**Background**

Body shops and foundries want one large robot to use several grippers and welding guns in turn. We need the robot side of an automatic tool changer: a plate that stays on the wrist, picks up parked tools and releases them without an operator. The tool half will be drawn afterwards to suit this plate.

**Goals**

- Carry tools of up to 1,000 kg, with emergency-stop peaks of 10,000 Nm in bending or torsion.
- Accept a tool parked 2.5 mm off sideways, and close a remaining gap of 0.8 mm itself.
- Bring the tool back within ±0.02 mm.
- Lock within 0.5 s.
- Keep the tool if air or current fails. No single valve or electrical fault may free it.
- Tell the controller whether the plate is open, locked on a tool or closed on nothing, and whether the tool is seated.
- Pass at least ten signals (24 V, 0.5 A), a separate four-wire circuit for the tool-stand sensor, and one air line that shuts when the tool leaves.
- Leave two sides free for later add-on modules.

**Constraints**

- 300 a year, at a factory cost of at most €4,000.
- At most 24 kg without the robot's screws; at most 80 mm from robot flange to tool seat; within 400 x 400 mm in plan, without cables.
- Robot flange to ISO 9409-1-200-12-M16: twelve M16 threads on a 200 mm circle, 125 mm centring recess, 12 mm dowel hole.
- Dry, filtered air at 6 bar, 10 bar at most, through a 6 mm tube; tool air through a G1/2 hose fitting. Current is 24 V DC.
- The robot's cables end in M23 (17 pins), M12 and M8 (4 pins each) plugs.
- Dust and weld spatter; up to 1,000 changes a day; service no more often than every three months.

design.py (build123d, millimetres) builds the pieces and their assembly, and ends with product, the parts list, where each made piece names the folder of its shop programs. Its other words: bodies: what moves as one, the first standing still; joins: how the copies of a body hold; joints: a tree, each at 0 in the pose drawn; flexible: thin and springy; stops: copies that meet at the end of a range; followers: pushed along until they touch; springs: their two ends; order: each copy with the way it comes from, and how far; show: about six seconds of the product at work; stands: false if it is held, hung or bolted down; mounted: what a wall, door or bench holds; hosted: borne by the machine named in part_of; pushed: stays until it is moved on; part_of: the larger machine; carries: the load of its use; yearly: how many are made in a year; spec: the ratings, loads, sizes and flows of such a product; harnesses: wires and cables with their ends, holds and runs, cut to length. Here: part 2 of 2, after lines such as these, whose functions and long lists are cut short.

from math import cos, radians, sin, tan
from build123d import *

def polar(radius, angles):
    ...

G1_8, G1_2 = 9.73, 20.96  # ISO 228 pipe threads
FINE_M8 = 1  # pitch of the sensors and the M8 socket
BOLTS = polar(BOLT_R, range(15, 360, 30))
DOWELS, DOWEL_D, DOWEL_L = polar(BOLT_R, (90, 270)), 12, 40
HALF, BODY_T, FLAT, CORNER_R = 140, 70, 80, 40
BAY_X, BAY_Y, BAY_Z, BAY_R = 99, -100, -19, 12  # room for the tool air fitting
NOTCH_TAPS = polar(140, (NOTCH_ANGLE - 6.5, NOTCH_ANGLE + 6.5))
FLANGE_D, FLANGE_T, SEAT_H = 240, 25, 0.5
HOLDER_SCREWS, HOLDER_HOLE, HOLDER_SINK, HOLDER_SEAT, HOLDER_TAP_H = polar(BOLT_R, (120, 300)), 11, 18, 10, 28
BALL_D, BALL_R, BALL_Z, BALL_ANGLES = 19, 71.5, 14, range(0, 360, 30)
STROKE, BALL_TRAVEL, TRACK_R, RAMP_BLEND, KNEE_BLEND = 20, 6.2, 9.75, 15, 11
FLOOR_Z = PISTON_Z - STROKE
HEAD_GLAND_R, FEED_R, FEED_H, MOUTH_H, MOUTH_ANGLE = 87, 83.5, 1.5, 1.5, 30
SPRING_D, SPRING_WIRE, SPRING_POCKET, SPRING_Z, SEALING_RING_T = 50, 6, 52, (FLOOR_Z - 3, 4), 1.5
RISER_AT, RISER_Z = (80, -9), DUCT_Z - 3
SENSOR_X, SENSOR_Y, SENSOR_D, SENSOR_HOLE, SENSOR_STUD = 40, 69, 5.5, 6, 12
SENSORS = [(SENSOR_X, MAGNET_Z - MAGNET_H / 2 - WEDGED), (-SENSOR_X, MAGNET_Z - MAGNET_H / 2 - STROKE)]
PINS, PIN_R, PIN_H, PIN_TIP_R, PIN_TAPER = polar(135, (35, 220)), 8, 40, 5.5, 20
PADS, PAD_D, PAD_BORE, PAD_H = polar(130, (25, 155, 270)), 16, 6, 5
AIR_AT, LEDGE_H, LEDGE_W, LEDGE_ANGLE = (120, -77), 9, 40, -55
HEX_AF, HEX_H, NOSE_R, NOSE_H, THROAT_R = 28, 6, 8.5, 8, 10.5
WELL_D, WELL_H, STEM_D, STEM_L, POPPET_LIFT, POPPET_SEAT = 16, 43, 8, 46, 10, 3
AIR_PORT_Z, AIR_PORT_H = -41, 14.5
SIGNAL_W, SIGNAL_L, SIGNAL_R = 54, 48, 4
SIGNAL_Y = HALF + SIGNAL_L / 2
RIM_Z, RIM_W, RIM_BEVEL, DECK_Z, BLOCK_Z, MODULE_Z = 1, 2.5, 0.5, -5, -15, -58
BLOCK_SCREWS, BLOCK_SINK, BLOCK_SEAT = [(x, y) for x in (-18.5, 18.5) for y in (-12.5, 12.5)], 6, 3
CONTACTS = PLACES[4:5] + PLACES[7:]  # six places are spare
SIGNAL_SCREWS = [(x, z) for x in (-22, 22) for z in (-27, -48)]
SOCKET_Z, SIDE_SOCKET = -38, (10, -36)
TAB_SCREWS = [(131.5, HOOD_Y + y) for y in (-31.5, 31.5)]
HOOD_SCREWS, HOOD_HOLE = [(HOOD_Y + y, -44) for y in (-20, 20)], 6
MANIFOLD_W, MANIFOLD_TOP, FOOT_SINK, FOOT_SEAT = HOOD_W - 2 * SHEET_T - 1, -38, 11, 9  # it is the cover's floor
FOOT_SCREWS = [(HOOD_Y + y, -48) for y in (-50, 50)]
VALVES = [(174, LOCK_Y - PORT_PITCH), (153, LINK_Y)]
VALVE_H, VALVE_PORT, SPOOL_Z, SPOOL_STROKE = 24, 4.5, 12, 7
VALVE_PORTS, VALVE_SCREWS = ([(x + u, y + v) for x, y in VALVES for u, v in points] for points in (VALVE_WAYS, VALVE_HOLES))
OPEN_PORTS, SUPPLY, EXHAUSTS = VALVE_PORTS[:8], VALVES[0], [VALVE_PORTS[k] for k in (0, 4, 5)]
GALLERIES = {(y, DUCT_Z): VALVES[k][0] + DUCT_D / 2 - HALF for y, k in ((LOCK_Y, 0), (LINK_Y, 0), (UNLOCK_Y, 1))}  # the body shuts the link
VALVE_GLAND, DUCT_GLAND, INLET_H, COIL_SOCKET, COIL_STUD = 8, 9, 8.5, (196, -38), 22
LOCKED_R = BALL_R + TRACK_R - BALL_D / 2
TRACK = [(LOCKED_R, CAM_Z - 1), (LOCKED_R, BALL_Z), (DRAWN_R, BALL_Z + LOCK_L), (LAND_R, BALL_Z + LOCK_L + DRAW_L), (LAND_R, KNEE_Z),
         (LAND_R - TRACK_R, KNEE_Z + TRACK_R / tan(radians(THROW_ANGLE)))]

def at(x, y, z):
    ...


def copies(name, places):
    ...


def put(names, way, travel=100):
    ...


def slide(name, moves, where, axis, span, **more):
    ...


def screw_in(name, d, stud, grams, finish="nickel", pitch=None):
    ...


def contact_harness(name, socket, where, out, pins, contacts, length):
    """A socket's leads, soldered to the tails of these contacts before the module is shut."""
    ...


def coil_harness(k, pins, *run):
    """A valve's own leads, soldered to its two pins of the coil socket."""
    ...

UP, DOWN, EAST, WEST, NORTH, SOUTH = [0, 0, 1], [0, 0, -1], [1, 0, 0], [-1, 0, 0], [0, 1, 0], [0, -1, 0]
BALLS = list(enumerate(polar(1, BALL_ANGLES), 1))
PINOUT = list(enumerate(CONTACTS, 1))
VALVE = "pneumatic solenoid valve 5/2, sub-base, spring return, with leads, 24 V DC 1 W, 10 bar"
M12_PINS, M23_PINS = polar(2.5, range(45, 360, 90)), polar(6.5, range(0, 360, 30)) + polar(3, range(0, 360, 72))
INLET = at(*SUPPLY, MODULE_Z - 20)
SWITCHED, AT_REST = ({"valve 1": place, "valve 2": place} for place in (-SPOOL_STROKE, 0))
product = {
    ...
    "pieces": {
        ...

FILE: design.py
        "Signal socket": screw_in("circular connector M23, 17 pins, angled and rotatable, M20x1.5 stud, with leads, 60 V 7 A", 20, 6, 90),
        "Sensor socket": screw_in("circular connector M8 A, 4 pins, male, M8x1 stud, with leads, 30 V 3 A", 8, SENSOR_STUD, 6, pitch=FINE_M8),
        "Coil socket": screw_in("circular connector M12 A, 4 pins, male, front mount, 250 V 4 A", 16, COIL_STUD, 20),
        "Inlet filter": screw_in("push-in fitting G1/8 with its own gasket and 25 um strainer, 6 mm tube, 10 bar", G1_8, 6, 16),
        "Silencer": screw_in("exhaust silencer G1/8, sintered bronze insert", G1_8, 6, 9, "brass"),
        "Valve": {"bought": VALVE, "material": "aluminium", "finish": "aluminium", "grams": 110},
        "Valve spool": {"bought": VALVE, "material": "stainless steel", "finish": "stainless steel", "grams": 8},
    },
    "bodies": {
        "frame": ["Body-1"],
        "piston": ["Piston-1", "Cam-1", "Piston screw-1", "Sealing ring-1", "Sealing lip-1", "Piston seal-1", "Guide band-1", "Magnet ring-1"],
        "poppet": ["Poppet-1"],
        **{f"spool {k}": [f"Valve spool-{k}"] for k in (1, 2)},
        **{f"ball {k}": [f"Ball-{k}"] for k, _ in BALLS},
        **{f"plunger {k}": [f"Contact plunger-{k}"] for k, _ in PINOUT},
    },
    "joins": [
        *[[name, "Body-1", "press"] for name in [*copies("Seating pad", PADS), *copies("Holder dowel", DOWELS), "Robot dowel-1"]],
        *[[name, "Pin block-1", "press"] for name in copies("Contact barrel", CONTACTS)],
        ["Magnet ring-1", "Piston-1", "glue"],
        # medium threadlocker; the other screws in metal take it too
        ["Piston screw-1", "Cam-1", "glue"],
        *[[name, "Body-1", "glue"] for name in copies("Guide pin", PINS)],
    ],
    "joints": [
        slide("lock", "piston", at(0, 0, 0), UP, [-STROKE, 0]),
        slide("tool air", "poppet", at(*AIR_AT, -LEDGE_H), UP, [-POPPET_LIFT, 0]),
        *[slide(f"valve {k}", f"spool {k}", at(*p, MANIFOLD_TOP + SPOOL_Z), NORTH, [-SPOOL_STROKE, 0]) for k, p in enumerate(VALVES, 1)],
        *[slide(f"ball {k}", f"ball {k}", at(BALL_R * x, BALL_R * y, BALL_Z), [x, y, 0], [-BALL_TRAVEL, 0.3], holds_by="load") for k, (x, y) in BALLS],
        *[slide(f"contact {k}", f"plunger {k}", at(x, SIGNAL_Y + y, DECK_Z), UP, [-2, 0]) for k, (x, y) in PINOUT],
    ],
    "stops": [
        {"joint": "lock", "at": 0, "between": ["Piston-1", "Ball holder-1"]},
        {"joint": "lock", "at": -STROKE, "between": ["Piston-1", "Body-1"]},
        {"joint": "tool air", "at": 0, "between": ["Poppet-1", "Coupling sleeve-1"]},
        {"joint": "tool air", "at": -POPPET_LIFT, "between": ["Poppet-1", "Body-1"]},
    ],
    # the cam pushes the balls out; the tool's ring pushes them back, and they also roll
    "followers": [{"joint": f"ball {k}", "between": [f"Ball-{k}", "Cam-1"], "pushed": True} for k, _ in BALLS],
    "springs": [
        {"copy": "Lock spring-1", "from": ["frame", at(0, 0, SPRING_Z[0])], "to": ["piston", at(0, 0, SPRING_Z[1])]},
        {"copy": "Poppet spring-1", "from": ["frame", at(*AIR_AT, -LEDGE_H - WELL_H)], "to": ["poppet", at(*AIR_AT, -LEDGE_H - POPPET_SEAT)]},
    ],
    "order": [
        {"put": ["Body-1"]},
        put([*copies("Seating pad", PADS), *copies("Guide pin", PINS), "Holder seal-1"], UP),
        put("Robot dowel-1", DOWN),
        put("Lock spring-1", UP),
        {"group": "piston", "steps": [{"put": ["Piston-1"]}, put("Piston seal-1", UP), put(["Guide band-1", "Magnet ring-1"], DOWN)]},
        {"group": "lock", "steps": [
            {"put": ["Ball holder-1"]},
            put("Rod seal-1", DOWN),
            put(["Rod scraper-1", "Collar ring-1"], UP),
            *[{"put": [f"Ball-{k}"], "path": [[-25 * x, -25 * y, 0], [0, 0, 40]]} for k, (x, y) in BALLS],
            put("Cam-1", UP),
            put("@piston", DOWN),
            put(["Sealing ring-1", "Sealing lip-1"], DOWN),
            put("Piston screw-1", DOWN)]},
        put("@lock", UP),
        put(copies("Holder screw", HOLDER_SCREWS), UP),  # they draw the lock down on its spring, and are tightened after the dowels
        put(copies("Holder dowel", DOWELS), UP),
        put(copies("Piston sensor", SENSORS), NORTH),
        {"group": "seat", "steps": [{"put": ["Sensor plate-1"]}, put("Seat sensor-1", UP)]},
        put("@seat", UP),
        put(copies("Plate screw", NOTCH_TAPS), UP),
        put("Poppet spring-1", UP),
        {"group": "coupling", "steps": [{"put": ["Coupling sleeve-1"]}, put("Poppet seal-1", UP), put(["Poppet-1", "Sleeve seal-1"], DOWN)]},
        put("@coupling", UP),
        {"group": "valve", "steps": [
            {"put": ["Manifold-1"]},
            put([*copies("Silencer", EXHAUSTS), "Coil socket-1"], DOWN),
            put("Inlet filter-1", DOWN),
            put(copies("Valve seal", VALVE_PORTS), UP),
            *[put([f"Valve-{k}", f"Valve spool-{k}"], UP) for k in (1, 2)],
            put(copies("Valve screw", VALVE_SCREWS), UP),
            put(copies("Port seal", GALLERIES), WEST)]},
        put("@valve", EAST),
        put(copies("Manifold screw", FOOT_SCREWS), EAST),
        put("Valve cover-1", UP),
        put(copies("Tab screw", TAB_SCREWS), UP),
        put(copies("Flap screw", HOOD_SCREWS), EAST),
        {"group": "block", "steps": [{"put": ["Pin block-1"]}, *[put([f"Contact barrel-{k}", f"Contact plunger-{k}"], UP) for k, _ in PINOUT]]},
        {"group": "housing", "steps": [
            {"put": ["Signal housing-1"]},
            put("Signal socket-1", NORTH),
            put("Sensor socket-1", EAST),
            put("Block gasket-1", UP),
            put("@block", UP),
            put(copies("Block screw", BLOCK_SCREWS), UP)]},
        put("@housing", NORTH),
        put(copies("Housing screw", SIGNAL_SCREWS), NORTH),
        put(copies("Robot screw", BOLTS), UP, 140),
    ],
    "show": [
        {"move": SWITCHED, "seconds": 0.3},
        {"move": {"lock": -STROKE}, "seconds": 1.5},
        {"move": {f"ball {k}": -BALL_TRAVEL for k, _ in BALLS}, "seconds": 0.8},
        {"move": {"tool air": -POPPET_LIFT, **{f"contact {k}": -2 for k, _ in PINOUT}}, "seconds": 1},
        {"move": AT_REST, "seconds": 0.3},
        *[{"move": {"lock": BALL_Z - z, **{f"ball {k}": r - LOCKED_R for k, _ in BALLS}}, "seconds": 0.5, "steady": True}
          for r, z in TRACK[4:0:-1]],
    ],
    "stands": False,
    "part_of": "industrial robot",
    "mounted": ["Body-1", *copies("Robot screw", BOLTS)],
    "carries": [{"on": copies("Ball", BALLS), "newtons": 9810, "way": UP}],
    "harnesses": [
        contact_harness("Tool signals", "Signal socket-1", at(0, HALF + SIGNAL_L - 6, SOCKET_Z), SOUTH,
                        [(x, 0, z) for x, z in M23_PINS], PINOUT[:-4], 70),
        # both channels of the tool's stand sensor, by which the robot's safety controller enables one valve each
        contact_harness("Stand sensor", "Sensor socket-1", at(SIGNAL_W / 2 - SENSOR_STUD, SIGNAL_Y + SIDE_SOCKET[0], SIDE_SOCKET[1]), WEST,
                        [(0, y, z) for y, z in polar(1.75, range(45, 360, 90))], PINOUT[-4:], 70),
        coil_harness(1, (1, 2), 45),
        coil_harness(2, (3, 4), 70, at(195, -55, MANIFOLD_TOP + 18)),
    ],
    "spec": {
        "grams": 21000, "volts": 24, "watts": 2,  # mass without the robot screws
        "mates": [["Body-1", "PCD 200"], ["Body-1", "G1/2 port", at(AIR_AT[0], BAY_Y, AIR_PORT_Z), SOUTH]],
        "work": [{"drive": "lock", "by": "fluid", "out": "ball 1", "travel": BALL_TRAVEL, "rated": 10600}],  # the piston at 6 bar
        "loads": [{"on": "Ball holder-1", "newtons": 10000, "way": EAST, "at": at(0, 0, 1000)},  # 10,000 Nm
                  {"on": "Ball-1", "newtons": 14600, "way": [-1, 0, 1]},  # the worst ball under that moment and the payload
                  {"on": "Ball-1", "newtons": 11700, "way": NORTH},  # its share of 10,000 Nm of torque
                  {"on": "Guide pin-1", "newtons": 4900, "way": NORTH, "at": at(*PINS[0], PIN_H - PIN_TAPER)},  # half the payload, in docking
                  {"in": "Body-1", "bar": 10}],
        "flows": [
            {"of": "air", "bar": 10, "in": INLET, "out": at(0, 55, FLOOR_Z + 5), "open": AT_REST, "shut": SWITCHED},
            *[{"of": "air", "bar": 10, "in": INLET, "out": at(*RISER_AT, -FLANGE_T - FEED_H), "open": SWITCHED, "shut": SWITCHED | {valve: 0}}
              for valve in SWITCHED],
            {"of": "air", "bar": 10, "in": at(AIR_AT[0], BAY_Y + 3, AIR_PORT_Z), "out": at(AIR_AT[0] + NOSE_R + 0.7, AIR_AT[1], HEX_H - LEDGE_H - 0.3),
             "open": {"tool air": -POPPET_LIFT}, "shut": {"tool air": 0}},
        ],
    },
}
